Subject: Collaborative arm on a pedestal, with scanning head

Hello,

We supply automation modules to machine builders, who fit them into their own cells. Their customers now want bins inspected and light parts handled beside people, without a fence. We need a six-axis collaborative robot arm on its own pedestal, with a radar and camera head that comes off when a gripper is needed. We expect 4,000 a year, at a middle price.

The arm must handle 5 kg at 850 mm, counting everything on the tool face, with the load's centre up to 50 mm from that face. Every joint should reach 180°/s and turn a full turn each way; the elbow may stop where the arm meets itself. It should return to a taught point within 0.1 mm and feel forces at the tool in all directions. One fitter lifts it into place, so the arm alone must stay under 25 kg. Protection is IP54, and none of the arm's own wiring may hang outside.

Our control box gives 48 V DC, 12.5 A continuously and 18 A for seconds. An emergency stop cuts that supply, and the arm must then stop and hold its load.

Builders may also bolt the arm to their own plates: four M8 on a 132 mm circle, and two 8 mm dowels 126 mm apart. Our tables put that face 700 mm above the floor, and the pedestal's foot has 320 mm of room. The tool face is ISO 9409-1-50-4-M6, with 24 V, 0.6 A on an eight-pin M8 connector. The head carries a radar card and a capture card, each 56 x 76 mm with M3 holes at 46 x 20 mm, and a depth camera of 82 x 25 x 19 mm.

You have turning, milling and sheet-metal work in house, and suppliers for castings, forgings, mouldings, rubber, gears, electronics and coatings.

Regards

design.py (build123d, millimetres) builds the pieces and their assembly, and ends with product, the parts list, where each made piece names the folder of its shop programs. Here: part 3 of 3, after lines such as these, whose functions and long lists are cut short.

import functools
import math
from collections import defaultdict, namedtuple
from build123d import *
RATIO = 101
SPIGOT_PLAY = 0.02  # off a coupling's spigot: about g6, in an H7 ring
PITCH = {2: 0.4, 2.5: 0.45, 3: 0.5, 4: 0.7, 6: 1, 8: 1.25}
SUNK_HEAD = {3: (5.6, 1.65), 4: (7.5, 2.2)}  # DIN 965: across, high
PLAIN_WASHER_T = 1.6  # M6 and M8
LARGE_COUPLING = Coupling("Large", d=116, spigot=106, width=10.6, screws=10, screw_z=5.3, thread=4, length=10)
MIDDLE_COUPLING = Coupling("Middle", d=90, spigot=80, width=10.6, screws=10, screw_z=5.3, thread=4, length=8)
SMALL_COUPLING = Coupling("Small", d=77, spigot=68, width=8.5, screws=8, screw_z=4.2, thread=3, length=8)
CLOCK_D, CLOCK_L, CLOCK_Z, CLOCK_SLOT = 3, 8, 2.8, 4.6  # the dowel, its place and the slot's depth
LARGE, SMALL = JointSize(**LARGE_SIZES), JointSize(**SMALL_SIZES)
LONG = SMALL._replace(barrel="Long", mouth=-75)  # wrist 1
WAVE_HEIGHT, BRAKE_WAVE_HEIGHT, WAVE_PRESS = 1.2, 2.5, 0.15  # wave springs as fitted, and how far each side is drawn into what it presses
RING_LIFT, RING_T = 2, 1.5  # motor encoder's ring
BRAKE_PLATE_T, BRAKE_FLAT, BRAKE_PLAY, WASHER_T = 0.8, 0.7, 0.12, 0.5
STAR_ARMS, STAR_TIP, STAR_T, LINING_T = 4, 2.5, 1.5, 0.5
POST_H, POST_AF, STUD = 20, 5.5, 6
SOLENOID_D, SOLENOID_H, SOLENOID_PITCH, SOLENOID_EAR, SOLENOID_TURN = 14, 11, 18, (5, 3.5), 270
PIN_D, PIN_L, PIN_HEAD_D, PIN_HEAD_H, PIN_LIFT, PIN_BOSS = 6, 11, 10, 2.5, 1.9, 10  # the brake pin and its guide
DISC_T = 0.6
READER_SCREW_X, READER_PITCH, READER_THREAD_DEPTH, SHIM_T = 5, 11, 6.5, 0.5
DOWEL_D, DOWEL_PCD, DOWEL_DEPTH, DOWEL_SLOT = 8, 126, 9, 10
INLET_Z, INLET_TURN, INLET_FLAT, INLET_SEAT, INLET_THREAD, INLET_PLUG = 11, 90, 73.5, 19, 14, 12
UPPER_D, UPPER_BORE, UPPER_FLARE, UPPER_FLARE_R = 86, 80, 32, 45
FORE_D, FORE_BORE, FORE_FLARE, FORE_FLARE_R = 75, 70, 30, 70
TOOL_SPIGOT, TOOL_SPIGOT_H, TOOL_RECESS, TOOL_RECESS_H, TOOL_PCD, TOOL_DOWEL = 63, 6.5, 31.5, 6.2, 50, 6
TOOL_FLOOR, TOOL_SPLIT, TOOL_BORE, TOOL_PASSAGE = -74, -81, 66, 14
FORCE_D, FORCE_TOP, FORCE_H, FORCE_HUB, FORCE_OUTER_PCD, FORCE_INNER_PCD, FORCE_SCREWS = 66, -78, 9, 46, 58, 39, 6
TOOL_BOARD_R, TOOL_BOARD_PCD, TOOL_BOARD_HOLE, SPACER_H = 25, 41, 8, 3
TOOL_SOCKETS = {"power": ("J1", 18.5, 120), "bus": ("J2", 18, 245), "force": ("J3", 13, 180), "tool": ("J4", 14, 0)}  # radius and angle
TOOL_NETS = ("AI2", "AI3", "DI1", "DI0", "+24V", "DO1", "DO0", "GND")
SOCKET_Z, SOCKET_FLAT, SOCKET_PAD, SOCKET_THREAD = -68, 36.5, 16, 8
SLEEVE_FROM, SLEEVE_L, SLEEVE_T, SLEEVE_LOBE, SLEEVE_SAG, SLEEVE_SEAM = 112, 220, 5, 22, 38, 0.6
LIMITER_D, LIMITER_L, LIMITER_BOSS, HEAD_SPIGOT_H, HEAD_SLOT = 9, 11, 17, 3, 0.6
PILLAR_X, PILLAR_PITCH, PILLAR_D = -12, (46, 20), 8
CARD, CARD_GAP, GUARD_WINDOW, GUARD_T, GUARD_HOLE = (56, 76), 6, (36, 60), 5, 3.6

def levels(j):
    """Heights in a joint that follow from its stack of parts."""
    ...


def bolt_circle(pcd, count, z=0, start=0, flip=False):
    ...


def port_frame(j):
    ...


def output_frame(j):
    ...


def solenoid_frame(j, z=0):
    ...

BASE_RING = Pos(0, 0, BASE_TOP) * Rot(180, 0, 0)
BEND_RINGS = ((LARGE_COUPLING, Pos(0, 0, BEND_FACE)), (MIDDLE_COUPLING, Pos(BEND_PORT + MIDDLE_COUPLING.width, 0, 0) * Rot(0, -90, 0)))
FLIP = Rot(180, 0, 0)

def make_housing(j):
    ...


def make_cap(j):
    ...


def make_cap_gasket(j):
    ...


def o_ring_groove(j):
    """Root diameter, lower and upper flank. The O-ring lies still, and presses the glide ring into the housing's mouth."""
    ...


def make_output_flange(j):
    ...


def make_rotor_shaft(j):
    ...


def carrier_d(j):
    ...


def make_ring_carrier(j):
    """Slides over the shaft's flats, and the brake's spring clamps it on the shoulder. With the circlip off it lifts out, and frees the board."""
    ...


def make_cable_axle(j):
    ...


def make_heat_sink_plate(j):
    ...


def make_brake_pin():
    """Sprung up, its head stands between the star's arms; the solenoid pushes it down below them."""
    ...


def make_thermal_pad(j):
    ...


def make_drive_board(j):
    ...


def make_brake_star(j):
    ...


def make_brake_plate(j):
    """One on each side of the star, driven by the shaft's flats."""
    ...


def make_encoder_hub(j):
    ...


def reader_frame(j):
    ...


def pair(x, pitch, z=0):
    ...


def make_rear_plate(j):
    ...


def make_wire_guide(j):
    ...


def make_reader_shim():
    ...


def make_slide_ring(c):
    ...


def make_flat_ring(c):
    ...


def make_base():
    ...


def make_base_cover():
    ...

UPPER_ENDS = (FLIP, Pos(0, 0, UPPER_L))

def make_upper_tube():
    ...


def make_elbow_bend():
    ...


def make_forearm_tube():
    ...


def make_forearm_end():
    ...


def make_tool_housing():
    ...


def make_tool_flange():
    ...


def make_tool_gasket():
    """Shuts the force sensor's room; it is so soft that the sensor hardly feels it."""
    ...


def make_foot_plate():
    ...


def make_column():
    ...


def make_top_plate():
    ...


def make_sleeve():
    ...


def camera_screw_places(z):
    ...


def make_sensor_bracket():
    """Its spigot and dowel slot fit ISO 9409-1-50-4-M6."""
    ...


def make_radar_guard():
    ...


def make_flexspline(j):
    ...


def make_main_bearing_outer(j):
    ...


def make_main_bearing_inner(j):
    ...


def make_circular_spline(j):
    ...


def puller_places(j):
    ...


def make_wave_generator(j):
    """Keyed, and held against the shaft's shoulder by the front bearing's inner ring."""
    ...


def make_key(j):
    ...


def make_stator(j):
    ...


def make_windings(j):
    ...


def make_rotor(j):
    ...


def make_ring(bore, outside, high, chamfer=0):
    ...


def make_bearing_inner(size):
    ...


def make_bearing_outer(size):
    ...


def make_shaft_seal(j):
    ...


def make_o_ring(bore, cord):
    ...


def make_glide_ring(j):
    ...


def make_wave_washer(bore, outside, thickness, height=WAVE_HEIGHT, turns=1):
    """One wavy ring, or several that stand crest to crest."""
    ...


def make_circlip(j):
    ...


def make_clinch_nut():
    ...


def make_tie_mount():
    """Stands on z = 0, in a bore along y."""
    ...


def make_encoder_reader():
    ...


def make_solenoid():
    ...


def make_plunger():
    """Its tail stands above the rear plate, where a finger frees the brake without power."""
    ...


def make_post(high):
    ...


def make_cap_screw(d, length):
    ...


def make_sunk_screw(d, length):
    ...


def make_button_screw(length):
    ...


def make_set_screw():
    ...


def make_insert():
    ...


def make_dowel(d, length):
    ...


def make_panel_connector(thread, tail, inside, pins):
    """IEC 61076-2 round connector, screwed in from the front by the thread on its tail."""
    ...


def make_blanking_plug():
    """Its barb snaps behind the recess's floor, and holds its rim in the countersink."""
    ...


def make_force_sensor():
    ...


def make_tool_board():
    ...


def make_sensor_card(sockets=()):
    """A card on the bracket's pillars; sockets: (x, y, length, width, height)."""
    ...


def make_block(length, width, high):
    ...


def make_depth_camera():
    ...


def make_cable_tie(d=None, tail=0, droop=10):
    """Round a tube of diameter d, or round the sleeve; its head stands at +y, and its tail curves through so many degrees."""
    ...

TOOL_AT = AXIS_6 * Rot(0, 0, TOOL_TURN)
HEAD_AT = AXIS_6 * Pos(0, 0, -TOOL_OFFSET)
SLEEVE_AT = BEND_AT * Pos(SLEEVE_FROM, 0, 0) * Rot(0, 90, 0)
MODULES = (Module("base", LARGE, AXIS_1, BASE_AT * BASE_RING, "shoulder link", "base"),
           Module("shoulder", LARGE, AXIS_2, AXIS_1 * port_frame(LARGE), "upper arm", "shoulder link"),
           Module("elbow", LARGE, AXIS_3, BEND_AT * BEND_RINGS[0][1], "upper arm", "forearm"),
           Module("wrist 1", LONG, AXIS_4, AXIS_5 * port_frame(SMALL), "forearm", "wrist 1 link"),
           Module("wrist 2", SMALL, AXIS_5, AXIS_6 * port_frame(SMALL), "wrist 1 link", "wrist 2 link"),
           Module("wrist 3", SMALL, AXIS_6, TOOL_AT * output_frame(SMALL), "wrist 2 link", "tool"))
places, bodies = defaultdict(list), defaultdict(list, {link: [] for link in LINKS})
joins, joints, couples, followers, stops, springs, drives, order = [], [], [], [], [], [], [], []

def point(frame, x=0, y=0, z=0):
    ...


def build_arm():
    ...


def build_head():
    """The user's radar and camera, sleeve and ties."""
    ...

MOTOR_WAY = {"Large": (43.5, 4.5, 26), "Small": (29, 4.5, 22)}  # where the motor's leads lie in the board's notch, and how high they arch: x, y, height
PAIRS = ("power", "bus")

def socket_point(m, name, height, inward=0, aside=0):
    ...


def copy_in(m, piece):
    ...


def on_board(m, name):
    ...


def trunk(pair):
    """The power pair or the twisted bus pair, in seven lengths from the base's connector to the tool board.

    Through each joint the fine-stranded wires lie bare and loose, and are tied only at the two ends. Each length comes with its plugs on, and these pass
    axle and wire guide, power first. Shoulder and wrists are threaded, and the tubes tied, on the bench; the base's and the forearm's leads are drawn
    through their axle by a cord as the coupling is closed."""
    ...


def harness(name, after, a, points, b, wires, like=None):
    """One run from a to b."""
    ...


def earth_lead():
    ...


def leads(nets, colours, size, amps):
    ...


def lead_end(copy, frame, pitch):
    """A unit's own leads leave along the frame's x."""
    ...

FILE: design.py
def joint_leads(m):
    j, z, count, name = m.size, levels(m.size), MODULES.index(m) + 1, m.name.capitalize()
    motor = lead_end(copy_in(m, "windings"), m.at * Pos(j.stator_d / 2 - j.stator_rim, 0, j.stack_z + j.stack + j.winding / 2), 2.4 if j is LARGE else 1.8)
    reader = lead_end(f"Encoder reader-{count}", m.at * reader_frame(j) * Pos(10, 0, z.plate - 3), 1)
    brake = lead_end(f"Brake solenoid-{count}", m.at * solenoid_frame(j) * Pos(0, -SOLENOID_D / 2, z.plate - SOLENOID_H / 2) * Rot(0, 0, -90), 1.2)
    x, y, high = MOTOR_WAY[j.name]
    arch = [(a + b) / 2 for a, b in zip(socket_point(m, "motor", high), point(m.at, x, y, z.board + high))]
    yield harness(f"{name} motor", copy_in(m, "windings"), motor, [point(m.at, x, y, j.board_z - 1), point(m.at, x, y, z.board + high - 10), arch],
                  on_board(m, "motor") | {"after": f"@{m.name} plate set"},
                  leads(("PHASE_U", "PHASE_V", "PHASE_W"), "blue yellow green", *(("AWG16 PTFE", 10) if j is LARGE else ("AWG22 silicone", 2))), like=f"{j.name} motor")
    yield harness(f"{name} encoder", f"@{m.name} reader set", reader, [], on_board(m, "encoder"),
                  leads(("+3V3", "GND", "ENC_CLOCK", "ENC_DATA"), "red black yellow white", "AWG30 PTFE", 0.05), like=f"{j.name} encoder")
    yield harness(f"{name} brake", f"@{m.name} plate set", brake, [], on_board(m, "brake"), leads(("BRAKE_PLUS", "BRAKE"), "red black", "AWG26 PTFE", 0.13), like=f"{j.name} brake")


def tool_leads():
    socket = lambda name: {"board": "Tool board-1", "ref": TOOL_SOCKETS[name][0]}
    yield harness("Tool connector", "Tool connector-1", lead_end("Tool connector-1", TOOL_AT * Pos(SOCKET_FLAT - 5, 0, SOCKET_Z) * Rot(0, 0, 180), 0.8), [],
                  socket("tool") | {"fitted_in_place": True}, leads(TOOL_NETS, "white brown green yellow grey pink blue red", "AWG28 PTFE", 0.6))
    yield harness("Force sensor", "Tool board-1", lead_end("Force sensor-1", TOOL_AT * Pos(5.8, 0, FORCE_TOP - 4) * Rot(0, -90, 0), 0.8), [point(TOOL_AT, 1.5, 0, TOOL_FLOOR + SPACER_H)],
                  socket("force"), leads(("+3V3", "GND", "FORCE_CLOCK", "FORCE_DATA"), "red black yellow white", "AWG30 PTFE", 0.05))


def harnesses():
    return [*[h for pair in PAIRS for h in trunk(pair)], earth_lead(), *[h for m in MODULES for h in joint_leads(m)], *tool_leads()]


def outside_cables():
    # The user's loose leads to the sensor head: through the sleeve, tied at upper arm and base.
    def cable(d, colour, *stations):
        spots = [(body, Vector(p)) for body, *points in stations for p in points]
        return {"d": d, "finish": f"{colour} plastic",
                "through": [[body, [round(v, 1) for v in p], [round(v, 3) for v in (spots[min(k + 1, len(spots) - 1)][1] - spots[max(k - 1, 0)][1]).normalized()]]
                            for k, (body, p) in enumerate(spots)]}

    def along_arm(u, v):
        shifted = lambda *points: [(x + v, y - u, z + v) for x, y, z in points]
        return (("forearm", *shifted((-235, -22, 1036)), *[point(SLEEVE_AT, u, v / 2 - SLEEVE_SAG - 10, z) for z in (SLEEVE_L + 15, SLEEVE_L, 0, -8)], *shifted((70, -25, 1160), (30, -45, 1135))),
                ("upper arm", (-60 + 2 * u, -55, 1108 - u), (-125 + 3 * u, -95, 1045 + v), *shifted((-145, -128, 992), (-110, -137, 978), (-35, -137, 978), (-12, -95, 975))))

    head = lambda *local: point(HEAD_AT, *local)
    down = lambda side, k: (("shoulder link", (side * 45, -45 + 6 * k, 955), (side * 66, 6 * k, 880)),
                            ("base", (side * 63, 6 * k - 5, 786), (side * (90 + 5 * k), side * -12, 705), (side * (85 + 25 * k), side * -25, 560),
                             (side * (135 - 18 * k), side * -15, 330), (side * 125, 25 * k, 70), (side * 150, 130 + 8 * k, 4)))
    return [cable(4, "black", ("tool", head(-26, -38, -29), head(-40, -54, -30), head(-92, -40, -6), head(-104, -5, 26), head(-65, 40, 48)), *along_arm(10, 0), *down(1, 1)),
            cable(6, "black", ("tool", head(7.5, -38, -31), head(-5, -60, -36), head(-60, -52, -25), head(-84, -12, 10), head(-55, 45, 40)), *along_arm(3, -6), *down(1, 2)),
            cable(5, "black", ("tool", head(19, -27, -52), head(-10, -44, -60), head(-55, -38, -34), head(-70, -5, 12), head(-40, 50, 36)), *along_arm(-10, 0), *down(-1, 1)),
            cable(4.5, "white", ("tool", head(-40, -25, -43), head(-62, -27, -36), head(-90, -10, 5), head(-60, 24, 38), head(-25, 55, 48)), *along_arm(-3, 6)),
            cable(4.5, "white", ("tool", head(-40, -14, -43), head(-58, -14, -30), head(-64, 0, 12), head(-48, 30, 42), head(-15, 58, 42)), *along_arm(-4, -6)),
            cable(4.5, "white", ("upper arm", (-125, -145, 970), (-177, -150, 961), (-218, -150, 975), (-234, -140, 1007), (-200, -110, 1038)), ("forearm", (-150, -50, 1055), (-140, -20, 1062))),
            cable(4, "black", ("upper arm", (-30, -145, 968), (-80, -145, 942), (-160, -140, 892), (-130, -130, 900), (-60, -125, 955), (-15, -90, 965)), *down(1, 0)),
            cable(3, "white", ("forearm", (41, -46, 1235), (3, -55, 1156), (-29, -58, 1119), (-23, -66, 1100), (3, -76, 1074), (39, -90, 1047))),  # the cable tie that they hang from
            cable(3, "black", ("forearm", (30, -10, 1270), (64, -14, 1289), (114, -45, 1324))),  # the sleeve's strap
            cable(4, "black", ("upper arm", (-29, -135, 966), (-71, -130, 949), (-109, -125, 923))),
            *[cable(d, colour, ("upper arm", *ends)) for d, colour, *ends in (  # the adapters and plugs among the leads
                (22, "black", (-109, -125, 923), (-151, -120, 892)), (18, "black", (-60, -140, 1016), (-28, -140, 984)),
                (12, "white", (-175, -149, 962), (-135, -144, 966)), (12, "white", (-110, -110, 1018), (-73, -112, 1006)))],
            cable(4, "white", ("upper arm", (-128, -98, 1040), (-126, -104, 1025), (-110, -110, 1018))),
            cable(26, "black", ("upper arm", (-135, -137, 976), (-13, -137, 977)))]  # their couplers, taped together


# ---------------------------------------------------------------- The list of pieces

GREY, BLUE, BRIGHT = "#8d8b89 paint", "#a9c6e4 plastic", "anodised aluminium"
ALUMINIUM, DIE_CAST, SHEET, STEEL = "aluminium 6061-T6", "aluminium A380", "aluminium 5052-H32", "mild steel S235"
MADE = {"Base": (ALUMINIUM, BRIGHT), "Upper tube": (ALUMINIUM, BRIGHT), "Forearm tube": (ALUMINIUM, BRIGHT), "Forearm end": (ALUMINIUM, BRIGHT),
        "Elbow bend": ("aluminium A356", GREY), "Tool housing": (ALUMINIUM, BRIGHT), "Tool flange": (ALUMINIUM, BRIGHT), "Tool board": ("FR4", "green"),
        "Tool gasket": ("foam", "black foam"), "Brake pin": ("case-hardening steel 16MnCr5", "steel"), "Reader shim": (SHEET, "aluminium"), "Base cover": (SHEET, "aluminium"),
        "Foot plate": (STEEL, "#6b6967 paint"), "Column": (STEEL, "#6b6967 paint"), "Top plate": (STEEL, "#6b6967 paint"),
        "Sleeve": ("foam", "black foam"), "Sensor bracket": ("PC-ABS", "white plastic"), "Radar guard": ("acetal (POM)", "white plastic")}
for kind in ("Large", "Small", "Long"):
    MADE |= {f"{kind} housing": (DIE_CAST, GREY), f"{kind} output flange": (ALUMINIUM, BRIGHT)}
for kind in ("Large", "Middle", "Small"):
    MADE |= {f"{kind} slide ring": ("PTFE", "white plastic"), f"{kind} flat ring": ("rubber NBR", "black rubber")}
for kind in ("Large", "Small"):
    MADE |= {f"{kind} cap": ("PC-ABS", BLUE), f"{kind} cap gasket": ("foam", "black foam"), f"{kind} rotor shaft": ("steel C45", "steel"),
             f"{kind} heat-sink plate": (DIE_CAST, "aluminium"), f"{kind} thermal pad": ("silicone", "grey rubber"), f"{kind} drive board": ("FR4", "green"),
             f"{kind} brake star": ("steel C45", "blackened steel"), f"{kind} encoder hub": (ALUMINIUM, "aluminium"), f"{kind} rear plate": (SHEET, "aluminium"),
             f"{kind} cable axle": ("stainless steel 304", "stainless steel"), f"{kind} brake plate": ("spring steel", "steel"), f"{kind} wire guide": ("rubber NBR", "black rubber"),
             f"{kind} ring carrier": (ALUMINIUM, "aluminium")}


def unit(name, material, finish, grams, **more):
    return {"bought": name, "material": material, "finish": finish, "grams": grams, **more}


def threads(where, d, depth, male=False, pitch=None):
    return [{"male": male, "d": d, "pitch": pitch or PITCH[d], "from": point(p), "to": point(p, z=-depth)} for p in where]


CAP_SCREWS = ((2, 6), (2, 8), (3, 6), (3, 8), (3, 10), (3, 20), (4, 8), (4, 12), (4, 30), (6, 20), (8, 35))  # every screw and post in metal gets medium threadlocker, which is not listed

def piece_list():
    pieces = {name: {"folder": name.lower().replace(" ", "_").replace("-", "_"), "material": material, "finish": finish} for name, (material, finish) in MADE.items()}
    pieces["White flat ring"] = pieces["Small flat ring"] | {"finish": "#e0dcd6 rubber"}
    for c in (LARGE_COUPLING, MIDDLE_COUPLING, SMALL_COUPLING):
        pieces[f"{c.name} slide ring"]["flexible"] = True
        pieces[f"Coupling screw M{c.thread}x{c.length}"] = unit(f"countersunk Torx screw DIN 965 M{c.thread} x {c.length}, 10.9", "steel", "zinc steel", round(0.0065 * c.thread ** 2 * c.length, 1),
                                                                threads=threads([Pos(0, 0, -SUNK_HEAD[c.thread][1])], c.thread, c.length - SUNK_HEAD[c.thread][1], male=True))
    for j, torque, gear_grams, motor_grams, bearings, preload, brake_spring in (
            (LARGE, "1.65 N m, 10 A", (165, 540, 345, 180, 130), (211, 130, 136), ("6805", "6805", "6703"), "180 N, free height 2.5", "196 N, free height 4.5"),
            (SMALL, "0.42 N m, 2.6 A", (38, 168, 90, 48, 42), (69, 43, 49), ("6802", "6803", "6701"), "65 N, free height 2", "31 N, free height 4")):
        size, z = j.name, levels(j)
        gear = f"strain wave reducer, high-torque hat unit {j.frame} with crossed roller bearing, {RATIO} to 1"
        motor = f"frameless torque motor {j.stator_d} x {j.stack}, bore {j.rotor_bore}, 48 V, 3100 rpm, {torque}"
        pieces |= {f"{size} {part}": unit(gear, "alloy steel", "steel", grams) for part, grams in
                   zip(("flexspline", "main bearing outer ring", "main bearing inner ring", "circular spline", "wave generator"), gear_grams)}
        pieces[f"{size} circular spline"]["threads"] = threads(bolt_circle(j.spline_pcd, j.gear_screws, z.spline, flip=True), j.thread, j.spline_w)
        pieces |= {f"{size} {end} bearing {ring} ring": {"bought": f"BEARING {code}"} for end, code in zip(("front", "rear"), bearings) for ring in ("inner", "outer")}
        pieces |= {f"{size} axle bearing {ring} ring": unit("thin ball bearing {} ZZ, {} x {} x {}".format(bearings[2], *j.steady), "bearing steel", "steel", round(share * j.steady[0], 1))
                   for ring, share in (("inner", 0.08), ("outer", 0.16))}
        pieces[f"{size} wave generator"]["threads"] = threads(puller_places(j), 2.5, 4)
        pieces |= {
            f"{size} stator": unit(motor, "laminated silicon steel", "steel", motor_grams[0]),
            f"{size} windings": unit(motor, "copper, potted", "copper", motor_grams[1]),
            f"{size} rotor": unit(motor, "steel ring with neodymium magnets", "nickel", motor_grams[2]),
            f"{size} shaft seal": unit("rotary shaft seal {} x {} x {}, type A, nbr".format(*j.seal), "rubber", "black rubber", 9.9 if j is LARGE else 2.5),
            f"{size} O-ring": {"bought": f"ORING {int(o_ring_groove(j)[0])}x{j.cord:g}"},
            f"{size} key": unit("parallel key DIN6885 A {0} x {0} x {1}, steel C45".format(*j.key), "steel", "steel", 0.9 if j is LARGE else 0.17),
            f"{size} glide ring": unit(f"rotary glide ring for bore {j.mouth_bore}, polymer-filled PTFE for aluminium", "PTFE", "#c9b98f plastic", 1.8 if j is LARGE else 0.85, flexible=True),
            f"{size} brake lining": unit(f"friction washer {j.brake_d + 1} x {j.washer_d} x {LINING_T}, organic, dry, friction 0.35", "phenolic", "#4b3f35 plastic", 0.25 if j is LARGE else 0.13),
            f"{size} bearing wave washer": unit(f"wave spring washer for bearing {bearings[0]}, {preload}", "spring steel", "steel", 1.7 if j is LARGE else 0.5, flexible=True),
            f"{size} brake wave spring": unit(f"crest-to-crest wave spring {j.brake_d} x {j.washer_d} x {j.wave_t}, 3 turns, {brake_spring}", "spring steel", "steel", 4.1 if j is LARGE else 1.1, flexible=True),
            f"{size} support washer": unit(f"shim ring DIN 988 {j.brake_d} x {j.washer_d} x {WASHER_T}", "spring steel", "steel", 1.2 if j is LARGE else 0.65),
            f"{size} circlip": unit(f"shaft circlip DIN 471 {j.brake_d} x {j.clip[1]}", "spring steel", "blackened steel", 1.2, flexible=True),
            f"{size} motor encoder ring": unit(f"magnetic encoder ring {j.ring_d} x {carrier_d(j)} x {RING_T}, {j.ring_poles} poles, magnetised axially, 0.68 T", "bonded neodymium", "black plastic", 4.6 if j is LARGE else 3),
            f"{size} encoder disc": unit(f"optical code disc {2 * j.disc_r} x {j.steady[0]}, absolute", "stainless steel", "chrome", 8.2 if j is LARGE else 2.4)}
    solenoid, capture = "tubular push solenoid 14 x 11 with flange and through rod, stroke 3, 96 ohms: holds at 12 V, 1.5 W; pulls in with 1.3 N on a 48 V pulse, 5% duty", "radar capture card with Ethernet, 5 V"
    pieces |= {f"Screw M{d}x{length}": {"bought": f"ISO4762 M{d}x{length}"} for d, length in CAP_SCREWS}
    pieces |= {f"Post M3x{high}": unit(f"male-female hexagon standoff M3 x {high} + 6, 5.5 across flats, brass", "brass", "nickel", round(0.22 * high, 1),
                                      threads=threads([Location()], 3, STUD, male=True) + threads([Pos(0, 0, high)], 3, 7)) for high in (SMALL.riser, LARGE.riser, POST_H)}
    pieces |= {f"{tie} tie": unit("cable tie 4.8 x 450, nylon, 220 N", "pa66", "black plastic" if tie == "Base" else "white plastic", 3, flexible=True)
               for tie in ("Sleeve", "Long sleeve", "Forearm", "Upper arm", "Base")}
    return pieces | {
        "Button screw M3x8": {"bought": "ISO7380 M3x8"}, "Tie mount": unit("cable tie mount 10 x 8 x 4, nylon, for bonding", "pa66", "white plastic", 0.3),
        "Set screw M3x3": {"bought": "ISO4026 M3x3"}, "Washer M8": unit("plain washer, small series, 8.4 x 15 x 1.6 (ISO 7092)", "steel", "zinc steel", 1.5), "Insert M3x6": {"bought": "INSERT M3x6"},
        "Dowel 8x16": {"bought": "ISO2338 8x16"}, "Dowel 6x12": {"bought": "ISO2338 6x12"}, "Dowel 3x8": {"bought": "ISO2338 3x8"},
        "Washer M6": {"bought": "ISO7089 M6"}, "Clinch nut M3": {"bought": "CLINCH M3"},
        "Earth washer": unit("toothed lock washer DIN 6798 A 4.3 x 8 x 0.5", "spring steel", "zinc steel", 0.14),  # its seat is masked from the anodising
        "Spacer 3": unit("spacer sleeve 3.2 x 6 x 3, nylon", "pa66", "white plastic", 0.1), "Spacer 6": unit("spacer sleeve 3.2 x 6 x 6, nylon", "pa66", "black plastic", 0.15),
        "Blanking plug": unit("push-in blanking plug for an 8 mm hole, countersunk rim 11, polyethylene", "polyethylene", "white plastic", 0.2),
        "Compression limiter": unit("knurled compression limiter sleeve 6.4 x 9 x 11, steel", "steel", "zinc steel", 2.7),
        "Brake solenoid": unit(solenoid, "steel and copper", "zinc steel", 11, threads=threads(pair(0, SOLENOID_PITCH), 2, SOLENOID_EAR[1])),
        "Brake plunger": unit(solenoid, "steel", "steel", 1.6),
        "Brake pin spring": unit("compression spring, wire 0.3, outside 7, free length 7.5, 0.11 N/mm", "spring steel", "steel", 0.06, flexible=True),
        "Encoder reader": unit("optical encoder reader, forked, absolute, 3.3 V", "PBT", "#4a3a34 plastic", 3, threads=threads(pair(READER_SCREW_X, READER_PITCH), 2, READER_THREAD_DEPTH)),
        "Supply connector": unit("circular connector M12 power, L-coded, panel, 63 V, 16 A: 2 pins and earth with AWG16 leads, 2 pins with AWG28 leads", "brass", "nickel", 25, threads=threads([Location()], INLET_THREAD, 14, True, 1)),
        "Tool connector": unit("circular connector M8 A, 8 pins, panel, with leads, 30 V, 1.5 A", "brass", "nickel", 6, threads=threads([Location()], SOCKET_THREAD, 5, True, 0.5)),
        "Force sensor": unit("six-axis force and torque sensor 66 x 9, digital, 3.3 V", "aluminium", "aluminium", 60, threads=threads(bolt_circle(FORCE_OUTER_PCD, FORCE_SCREWS, 0, 30), 3, 7)),
        "Capture card": unit(capture, "FR4", "#6c6a4c plastic", 35), "Power terminal": unit(capture, "pa66", "#c0283c plastic", 5),
        "Radar card": unit("77 GHz radar module, 5 V", "FR4", "#40201e plastic", 18),
        "Depth camera": unit("stereo depth camera, USB", "aluminium", "aluminium", 65, threads=threads(camera_screw_places(0), 3, 5.5))}


def coupling_fits():
    """The radial screws must pull ring and spigot together before they clamp them, so both are held close."""
    ring = lambda c, frame: {"at": point(frame, -c.spigot / 2, 0, c.screw_z), "size": "H7"}
    spigot = lambda c, frame: {"at": point(frame, (SPIGOT_PLAY - c.spigot) / 2, 0, c.screw_z), "size": "js6"}
    fits = {"Base": [ring(LARGE_COUPLING, BASE_RING)], "Elbow bend": [ring(*end) for end in BEND_RINGS], "Tool housing": [ring(SMALL_COUPLING, output_frame(SMALL))],
            "Upper tube": [spigot(LARGE_COUPLING, end) for end in UPPER_ENDS], "Forearm tube": [spigot(MIDDLE_COUPLING, FLIP)], "Forearm end": [spigot(SMALL_COUPLING, Location())]}
    for j in (LARGE, SMALL, LONG):
        fits |= {f"{j.barrel} housing": [ring(j.coupling, port_frame(j))], f"{j.barrel} output flange": [spigot(j.coupling, output_frame(j))]}
    return {piece: {"features": features} for piece, features in fits.items()}


def copies(piece, shape):
    return [place * shape for place in places[piece]]


if __name__ == "__main__":
    build_arm()
    build_head()
    assembly = Compound(children=[
        *copies("Foot plate", make_foot_plate()),  # Foot plate
        *copies("Column", make_column()),  # Column
        *copies("Top plate", make_top_plate()),  # Top plate
        *copies("Base", make_base()),  # Base
        *copies("Base cover", make_base_cover()),  # Base cover
        *copies("Upper tube", make_upper_tube()),  # Upper tube
        *copies("Elbow bend", make_elbow_bend()),  # Elbow bend
        *copies("Forearm tube", make_forearm_tube()),  # Forearm tube
        *copies("Forearm end", make_forearm_end()),  # Forearm end
        *copies("Tool housing", make_tool_housing()),  # Tool housing
        *copies("Tool flange", make_tool_flange()),  # Tool flange
        *copies("Tool gasket", make_tool_gasket()),  # Tool gasket
        *copies("Tool board", make_tool_board()),  # Tool board
        *copies("Large housing", make_housing(LARGE)),  # Large housing
        *copies("Small housing", make_housing(SMALL)),  # Small housing
        *copies("Long housing", make_housing(LONG)),  # Long housing
        *copies("Large output flange", make_output_flange(LARGE)),  # Large output flange
        *copies("Small output flange", make_output_flange(SMALL)),  # Small output flange
        *copies("Long output flange", make_output_flange(LONG)),  # Long output flange
        *copies("Large cable axle", make_cable_axle(LARGE)),  # Large cable axle
        *copies("Small cable axle", make_cable_axle(SMALL)),  # Small cable axle
        *copies("Large cap", make_cap(LARGE)),  # Large cap
        *copies("Small cap", make_cap(SMALL)),  # Small cap
        *copies("Large cap gasket", make_cap_gasket(LARGE)),  # Large cap gasket
        *copies("Small cap gasket", make_cap_gasket(SMALL)),  # Small cap gasket
        *copies("Large rotor shaft", make_rotor_shaft(LARGE)),  # Large rotor shaft
        *copies("Small rotor shaft", make_rotor_shaft(SMALL)),  # Small rotor shaft
        *copies("Large ring carrier", make_ring_carrier(LARGE)),  # Large ring carrier
        *copies("Small ring carrier", make_ring_carrier(SMALL)),  # Small ring carrier
        *copies("Large heat-sink plate", make_heat_sink_plate(LARGE)),  # Large heat-sink plate
        *copies("Small heat-sink plate", make_heat_sink_plate(SMALL)),  # Small heat-sink plate
        *copies("Large thermal pad", make_thermal_pad(LARGE)),  # Large thermal pad
        *copies("Small thermal pad", make_thermal_pad(SMALL)),  # Small thermal pad
        *copies("Large drive board", make_drive_board(LARGE)),  # Large drive board
        *copies("Small drive board", make_drive_board(SMALL)),  # Small drive board
        *copies("Large brake star", make_brake_star(LARGE)),  # Large brake star
        *copies("Small brake star", make_brake_star(SMALL)),  # Small brake star
        *copies("Large brake plate", make_brake_plate(LARGE)),  # Large brake plate
        *copies("Small brake plate", make_brake_plate(SMALL)),  # Small brake plate
        *copies("Large encoder hub", make_encoder_hub(LARGE)),  # Large encoder hub
        *copies("Small encoder hub", make_encoder_hub(SMALL)),  # Small encoder hub
        *copies("Large rear plate", make_rear_plate(LARGE)),  # Large rear plate
        *copies("Small rear plate", make_rear_plate(SMALL)),  # Small rear plate
        *copies("Large wire guide", make_wire_guide(LARGE)),  # Large wire guide
        *copies("Small wire guide", make_wire_guide(SMALL)),  # Small wire guide
        *copies("Large slide ring", make_slide_ring(LARGE_COUPLING)),  # Large slide ring
        *copies("Middle slide ring", make_slide_ring(MIDDLE_COUPLING)),  # Middle slide ring
        *copies("Small slide ring", make_slide_ring(SMALL_COUPLING)),  # Small slide ring
        *copies("Large flat ring", make_flat_ring(LARGE_COUPLING)),  # Large flat ring
        *copies("Middle flat ring", make_flat_ring(MIDDLE_COUPLING)),  # Middle flat ring
        *copies("Small flat ring", make_flat_ring(SMALL_COUPLING)),  # Small flat ring
        *copies("White flat ring", make_flat_ring(SMALL_COUPLING)),  # White flat ring
        *copies("Reader shim", make_reader_shim()),  # Reader shim
        *copies("Sleeve", make_sleeve()),  # Sleeve
        *copies("Sensor bracket", make_sensor_bracket()),  # Sensor bracket
        *copies("Radar guard", make_radar_guard()),  # Radar guard
        *copies("Large flexspline", make_flexspline(LARGE)),  # Large flexspline
        *copies("Large circular spline", make_circular_spline(LARGE)),  # Large circular spline
        *copies("Large wave generator", make_wave_generator(LARGE)),  # Large wave generator
        *copies("Large stator", make_stator(LARGE)),  # Large stator
        *copies("Large windings", make_windings(LARGE)),  # Large windings
        *copies("Large rotor", make_rotor(LARGE)),  # Large rotor
        *copies("Large shaft seal", make_shaft_seal(LARGE)),  # Large shaft seal
        *copies("Large circlip", make_circlip(LARGE)),  # Large circlip
        *copies("Large key", make_key(LARGE)),  # Large key
        *copies("Large axle bearing inner ring", make_bearing_inner(LARGE.steady)),  # Large axle bearing inner ring
        *copies("Large axle bearing outer ring", make_bearing_outer(LARGE.steady)),  # Large axle bearing outer ring
        *copies("Large main bearing inner ring", make_main_bearing_inner(LARGE)),  # Large main bearing inner ring
        *copies("Large front bearing inner ring", make_bearing_inner(LARGE.front)),  # Large front bearing inner ring
        *copies("Large rear bearing inner ring", make_bearing_inner(LARGE.rear)),  # Large rear bearing inner ring
        *copies("Large main bearing outer ring", make_main_bearing_outer(LARGE)),  # Large main bearing outer ring
        *copies("Large front bearing outer ring", make_bearing_outer(LARGE.front)),  # Large front bearing outer ring
        *copies("Large rear bearing outer ring", make_bearing_outer(LARGE.rear)),  # Large rear bearing outer ring
        *copies("Large O-ring", make_o_ring(int(o_ring_groove(LARGE)[0]), LARGE.cord)),  # Large O-ring
        *copies("Large glide ring", make_glide_ring(LARGE)),  # Large glide ring
        *copies("Large bearing wave washer", make_wave_washer(*LARGE.preload)),  # Large bearing wave washer
        *copies("Large brake wave spring", make_wave_washer(LARGE.brake_d + 0.3, LARGE.washer_d, LARGE.wave_t, BRAKE_WAVE_HEIGHT, 3)),  # Large brake wave spring
        *copies("Large brake lining", make_ring(LARGE.brake_d + 1, LARGE.washer_d, LINING_T)),  # Large brake lining
        *copies("Large support washer", make_ring(LARGE.brake_d + 0.1, LARGE.washer_d, WASHER_T)),  # Large support washer
        *copies("Large motor encoder ring", make_ring(carrier_d(LARGE), LARGE.ring_d, RING_T)),  # Large motor encoder ring
        *copies("Large encoder disc", make_ring(LARGE.steady[0], 2 * LARGE.disc_r, DISC_T)),  # Large encoder disc
        *copies("Small flexspline", make_flexspline(SMALL)),  # Small flexspline
        *copies("Small circular spline", make_circular_spline(SMALL)),  # Small circular spline
        *copies("Small wave generator", make_wave_generator(SMALL)),  # Small wave generator
        *copies("Small stator", make_stator(SMALL)),  # Small stator
        *copies("Small windings", make_windings(SMALL)),  # Small windings
        *copies("Small rotor", make_rotor(SMALL)),  # Small rotor
        *copies("Small shaft seal", make_shaft_seal(SMALL)),  # Small shaft seal
        *copies("Small circlip", make_circlip(SMALL)),  # Small circlip
        *copies("Small key", make_key(SMALL)),  # Small key
        *copies("Small axle bearing inner ring", make_bearing_inner(SMALL.steady)),  # Small axle bearing inner ring
        *copies("Small axle bearing outer ring", make_bearing_outer(SMALL.steady)),  # Small axle bearing outer ring
        *copies("Small main bearing inner ring", make_main_bearing_inner(SMALL)),  # Small main bearing inner ring
        *copies("Small front bearing inner ring", make_bearing_inner(SMALL.front)),  # Small front bearing inner ring
        *copies("Small rear bearing inner ring", make_bearing_inner(SMALL.rear)),  # Small rear bearing inner ring
        *copies("Small main bearing outer ring", make_main_bearing_outer(SMALL)),  # Small main bearing outer ring
        *copies("Small front bearing outer ring", make_bearing_outer(SMALL.front)),  # Small front bearing outer ring
        *copies("Small rear bearing outer ring", make_bearing_outer(SMALL.rear)),  # Small rear bearing outer ring
        *copies("Small O-ring", make_o_ring(int(o_ring_groove(SMALL)[0]), SMALL.cord)),  # Small O-ring
        *copies("Small glide ring", make_glide_ring(SMALL)),  # Small glide ring
        *copies("Small bearing wave washer", make_wave_washer(*SMALL.preload)),  # Small bearing wave washer
        *copies("Small brake wave spring", make_wave_washer(SMALL.brake_d + 0.3, SMALL.washer_d, SMALL.wave_t, BRAKE_WAVE_HEIGHT, 3)),  # Small brake wave spring
        *copies("Small brake lining", make_ring(SMALL.brake_d + 1, SMALL.washer_d, LINING_T)),  # Small brake lining
        *copies("Small support washer", make_ring(SMALL.brake_d + 0.1, SMALL.washer_d, WASHER_T)),  # Small support washer
        *copies("Small motor encoder ring", make_ring(carrier_d(SMALL), SMALL.ring_d, RING_T)),  # Small motor encoder ring
        *copies("Small encoder disc", make_ring(SMALL.steady[0], 2 * SMALL.disc_r, DISC_T)),  # Small encoder disc
        *copies("Encoder reader", make_encoder_reader()),  # Encoder reader
        *copies("Brake solenoid", make_solenoid()),  # Brake solenoid
        *copies("Brake pin", make_brake_pin()),  # Brake pin
        *copies("Brake plunger", make_plunger()),  # Brake plunger
        *copies("Brake pin spring", make_ring(6.4, 7, PIN_LIFT)),  # Brake pin spring
        *copies("Supply connector", make_panel_connector(INLET_PLUG, INLET_THREAD, 14, 5)),  # Supply connector
        *copies("Tool connector", make_panel_connector(SOCKET_THREAD, SOCKET_THREAD, 5, 8)),  # Tool connector
        *copies("Force sensor", make_force_sensor()),  # Force sensor
        *copies("Blanking plug", make_blanking_plug()),  # Blanking plug
        *copies("Capture card", make_sensor_card([(-9, -31.5, 15, 13, 19), (7.5, -31.5, 16, 13, 13.5)])),  # Capture card
        *copies("Power terminal", make_block(16, 11, 18)),  # Power terminal
        *copies("Radar card", make_sensor_card([(PILLAR_X, 0, 8, 30, CARD_GAP)])),  # Radar card
        *copies("Depth camera", make_depth_camera()),  # Depth camera
        *copies("Post M3x20", make_post(POST_H)),  # Post M3x20
        *copies("Post M3x12", make_post(LARGE.riser)),  # Post M3x12
        *copies("Post M3x8", make_post(SMALL.riser)),  # Post M3x8
        *copies("Spacer 3", make_ring(3.2, 6, SPACER_H)),  # Spacer 3
        *copies("Spacer 6", make_ring(3.2, 6, CARD_GAP)),  # Spacer 6
        *copies("Screw M2x6", make_cap_screw(2, 6)),  # Screw M2x6
        *copies("Screw M2x8", make_cap_screw(2, 8)),  # Screw M2x8
        *copies("Screw M3x6", make_cap_screw(3, 6)),  # Screw M3x6
        *copies("Screw M3x8", make_cap_screw(3, 8)),  # Screw M3x8
        *copies("Screw M3x10", make_cap_screw(3, 10)),  # Screw M3x10
        *copies("Screw M3x20", make_cap_screw(3, 20)),  # Screw M3x20
        *copies("Screw M4x8", make_cap_screw(4, 8)),  # Screw M4x8
        *copies("Screw M4x12", make_cap_screw(4, 12)),  # Screw M4x12
        *copies("Screw M4x30", make_cap_screw(4, 30)),  # Screw M4x30
        *copies("Screw M6x20", make_cap_screw(6, 20)),  # Screw M6x20
        *copies("Screw M8x35", make_cap_screw(8, 35)),  # Screw M8x35
        *copies("Coupling screw M4x10", make_sunk_screw(4, 10)),  # Coupling screw M4x10
        *copies("Coupling screw M4x8", make_sunk_screw(4, 8)),  # Coupling screw M4x8
        *copies("Coupling screw M3x8", make_sunk_screw(3, 8)),  # Coupling screw M3x8
        *copies("Button screw M3x8", make_button_screw(8)),  # Button screw M3x8
        *copies("Set screw M3x3", make_set_screw()),  # Set screw M3x3
        *copies("Washer M8", make_ring(8.4, 15, PLAIN_WASHER_T)),  # Washer M8
        *copies("Washer M6", make_ring(6.4, 12, PLAIN_WASHER_T)),  # Washer M6
        *copies("Earth washer", make_ring(4.3, 8, WASHER_T)),  # Earth washer
        *copies("Clinch nut M3", make_clinch_nut()),  # Clinch nut M3
        *copies("Insert M3x6", make_insert()),  # Insert M3x6
        *copies("Dowel 8x16", make_dowel(DOWEL_D, 16)),  # Dowel 8x16
        *copies("Dowel 6x12", make_dowel(TOOL_DOWEL, 12)),  # Dowel 6x12
        *copies("Dowel 3x8", make_dowel(CLOCK_D, CLOCK_L)),  # Dowel 3x8
        *copies("Sleeve tie", make_cable_tie()),  # Sleeve tie
        *copies("Long sleeve tie", make_cable_tie(tail=75)),  # Long sleeve tie
        *copies("Forearm tie", make_cable_tie(FORE_D, 160, 80)),  # Forearm tie
        *copies("Upper arm tie", make_cable_tie(UPPER_D)),  # Upper arm tie
        *copies("Base tie", make_cable_tie(LARGE_COUPLING.d + 0.1)),  # Base tie
        *copies("Compression limiter", make_ring(6.4, LIMITER_D, LIMITER_L)),  # Compression limiter
        *copies("Tie mount", make_tie_mount()),  # Tie mount
    ])
    product = {
        "name": "Six-axis collaborative robot arm, 5 kg, 850 mm",
        "yearly": 4000,
        "pieces": piece_list(),
        "tolerances": coupling_fits(),
        "bodies": dict(bodies), "joins": joins, "joints": joints, "stops": stops, "couples": couples, "springs": springs, "drives": drives,
        "tools": [{"on": "Tool flange-1", "at": point(HEAD_AT), "payload_kg": 5}],  # with its centre up to 50 from the face, where wrist 1 gives its rated torque; 4 kg at 100
        # Supply: 48 V from the control box (left out), 4 A as a rule, 12.5 A without end and 18 A for seconds, by the base's connector and the red and black pair to each board in turn.
        # Shoulder and elbow, lifting 5 kg at reach at full speed, take 13.8 A.
        # Each drive board makes 12 V, 0.6 A for gate driver and brake, and 3.3 V, 0.6 A; the tool board 24 V, 0.6 A for the tool, and 3.3 V.
        # Fuses: 15 A in the control box, ahead of the AWG16 (15.6 A), the XT30 plugs (15 A) and the large boards' planes, so none parts a large drive from the braking resistor;
        # F1 of the elbow's board, 5 A, ahead of the wrists' wires, which carry 3.6 A at most; 1 A on the tool board.
        # Earth: the connector's green and yellow lead, on a screw of its own in the base.
        # Bus: RS-485 on the black and white pair, twisted from plug to plug and from board to board, ended by 120 ohms on the tool board.
        # Motor: three half bridges, J5 (MR30: 15 A, 30 A for seconds), blue, yellow and green leads, 10 A for 120 N m and 12.5 A at 150; wrists 1 A and 2.5 A.
        # Brake: J7, switched by Q7 and Q8 in series. Q9, timed by Q10, gives 48 V for 0.1 s to pull in: 1.3 N (0.7 N hot at 44 V) against the pin spring's 0.29 N.
        # Then 12 V hold the plunger home with 1.3 N hot, against 0.62 N.
        # The lined star slips at 1.7 N m (wrists 0.2): 171 N m at the joint, whose gear bears 204 (wrists 20 and 28).
        # Each brake's slip is measured at assembly, and set within 10% by the thickness of its support washer.
        # Motor encoder: U3 on the board, under the rim of its ring. Output encoder: J6; at the start it tells which pair of the ring's poles stands over U3.
        # Force sensor: J3, and tool connector: J4 of the tool board, whose four inputs bear the tool's 24 V.
        # Stop: the pendant's button drops the control box's two contactors, which open the 48 V and lay its 0.5 ohm braking resistor across the arm, 0.7 with the cable.
        # All six drives, braking with peak torque at full speed, return 1225 W and hold only 29 V on it. Under 39 V each of two channels on every board kills gates and brake:
        # U5 locks the 12 V out, and U7, on a divider of its own, clears the latch U8, which disables the gate driver and opens Q8 until it is armed again.
        # At each start the control box holds the supply at 30 V, and the processors prove both channels by V_BRAKE and ARMED.
        # Beside people the control caps every joint at 30 degrees/s, not the drives' 180, until the stop is measured.
        "harnesses": harnesses(),
        "cables": outside_cables(),
        "order": order,
        "stands": False, "mounted": ["Foot plate-1"],
        "show": [{"move": {"base": 25, "shoulder": 30, "elbow": -25, "wrist 1": 5, "wrist 3": -25}, "seconds": 1.2},
                 {"move": {"base": -20, "shoulder": 55, "elbow": -55, "wrist 1": 0, "wrist 3": 20}, "seconds": 1.2},
                 {"move": {"base": 30, "shoulder": 45, "elbow": -35, "wrist 1": 45, "wrist 2": -45, "wrist 3": 90}, "seconds": 1.2},
                 {"move": {"base": 100, "shoulder": 35, "elbow": -170, "wrist 1": -60, "wrist 2": -80, "wrist 3": -90}, "seconds": 1.8},
                 {"move": {"base": 0, "shoulder": 0, "elbow": 0, "wrist 1": 0, "wrist 2": 0, "wrist 3": 0}, "seconds": 1.8}],
        # The arm weighs 20.6 kg with its supply cable; that cable (1.4 kg, left out), the pedestal (11.8 kg) and the head (0.4 kg) are estimates.
        "spec": {"grams": 31400, "volts": 48, "watts": 200, "ip": 54, "mates": [["Tool flange-1", "PCD 50"], ["Base-1", "PCD 132"]]},
    }
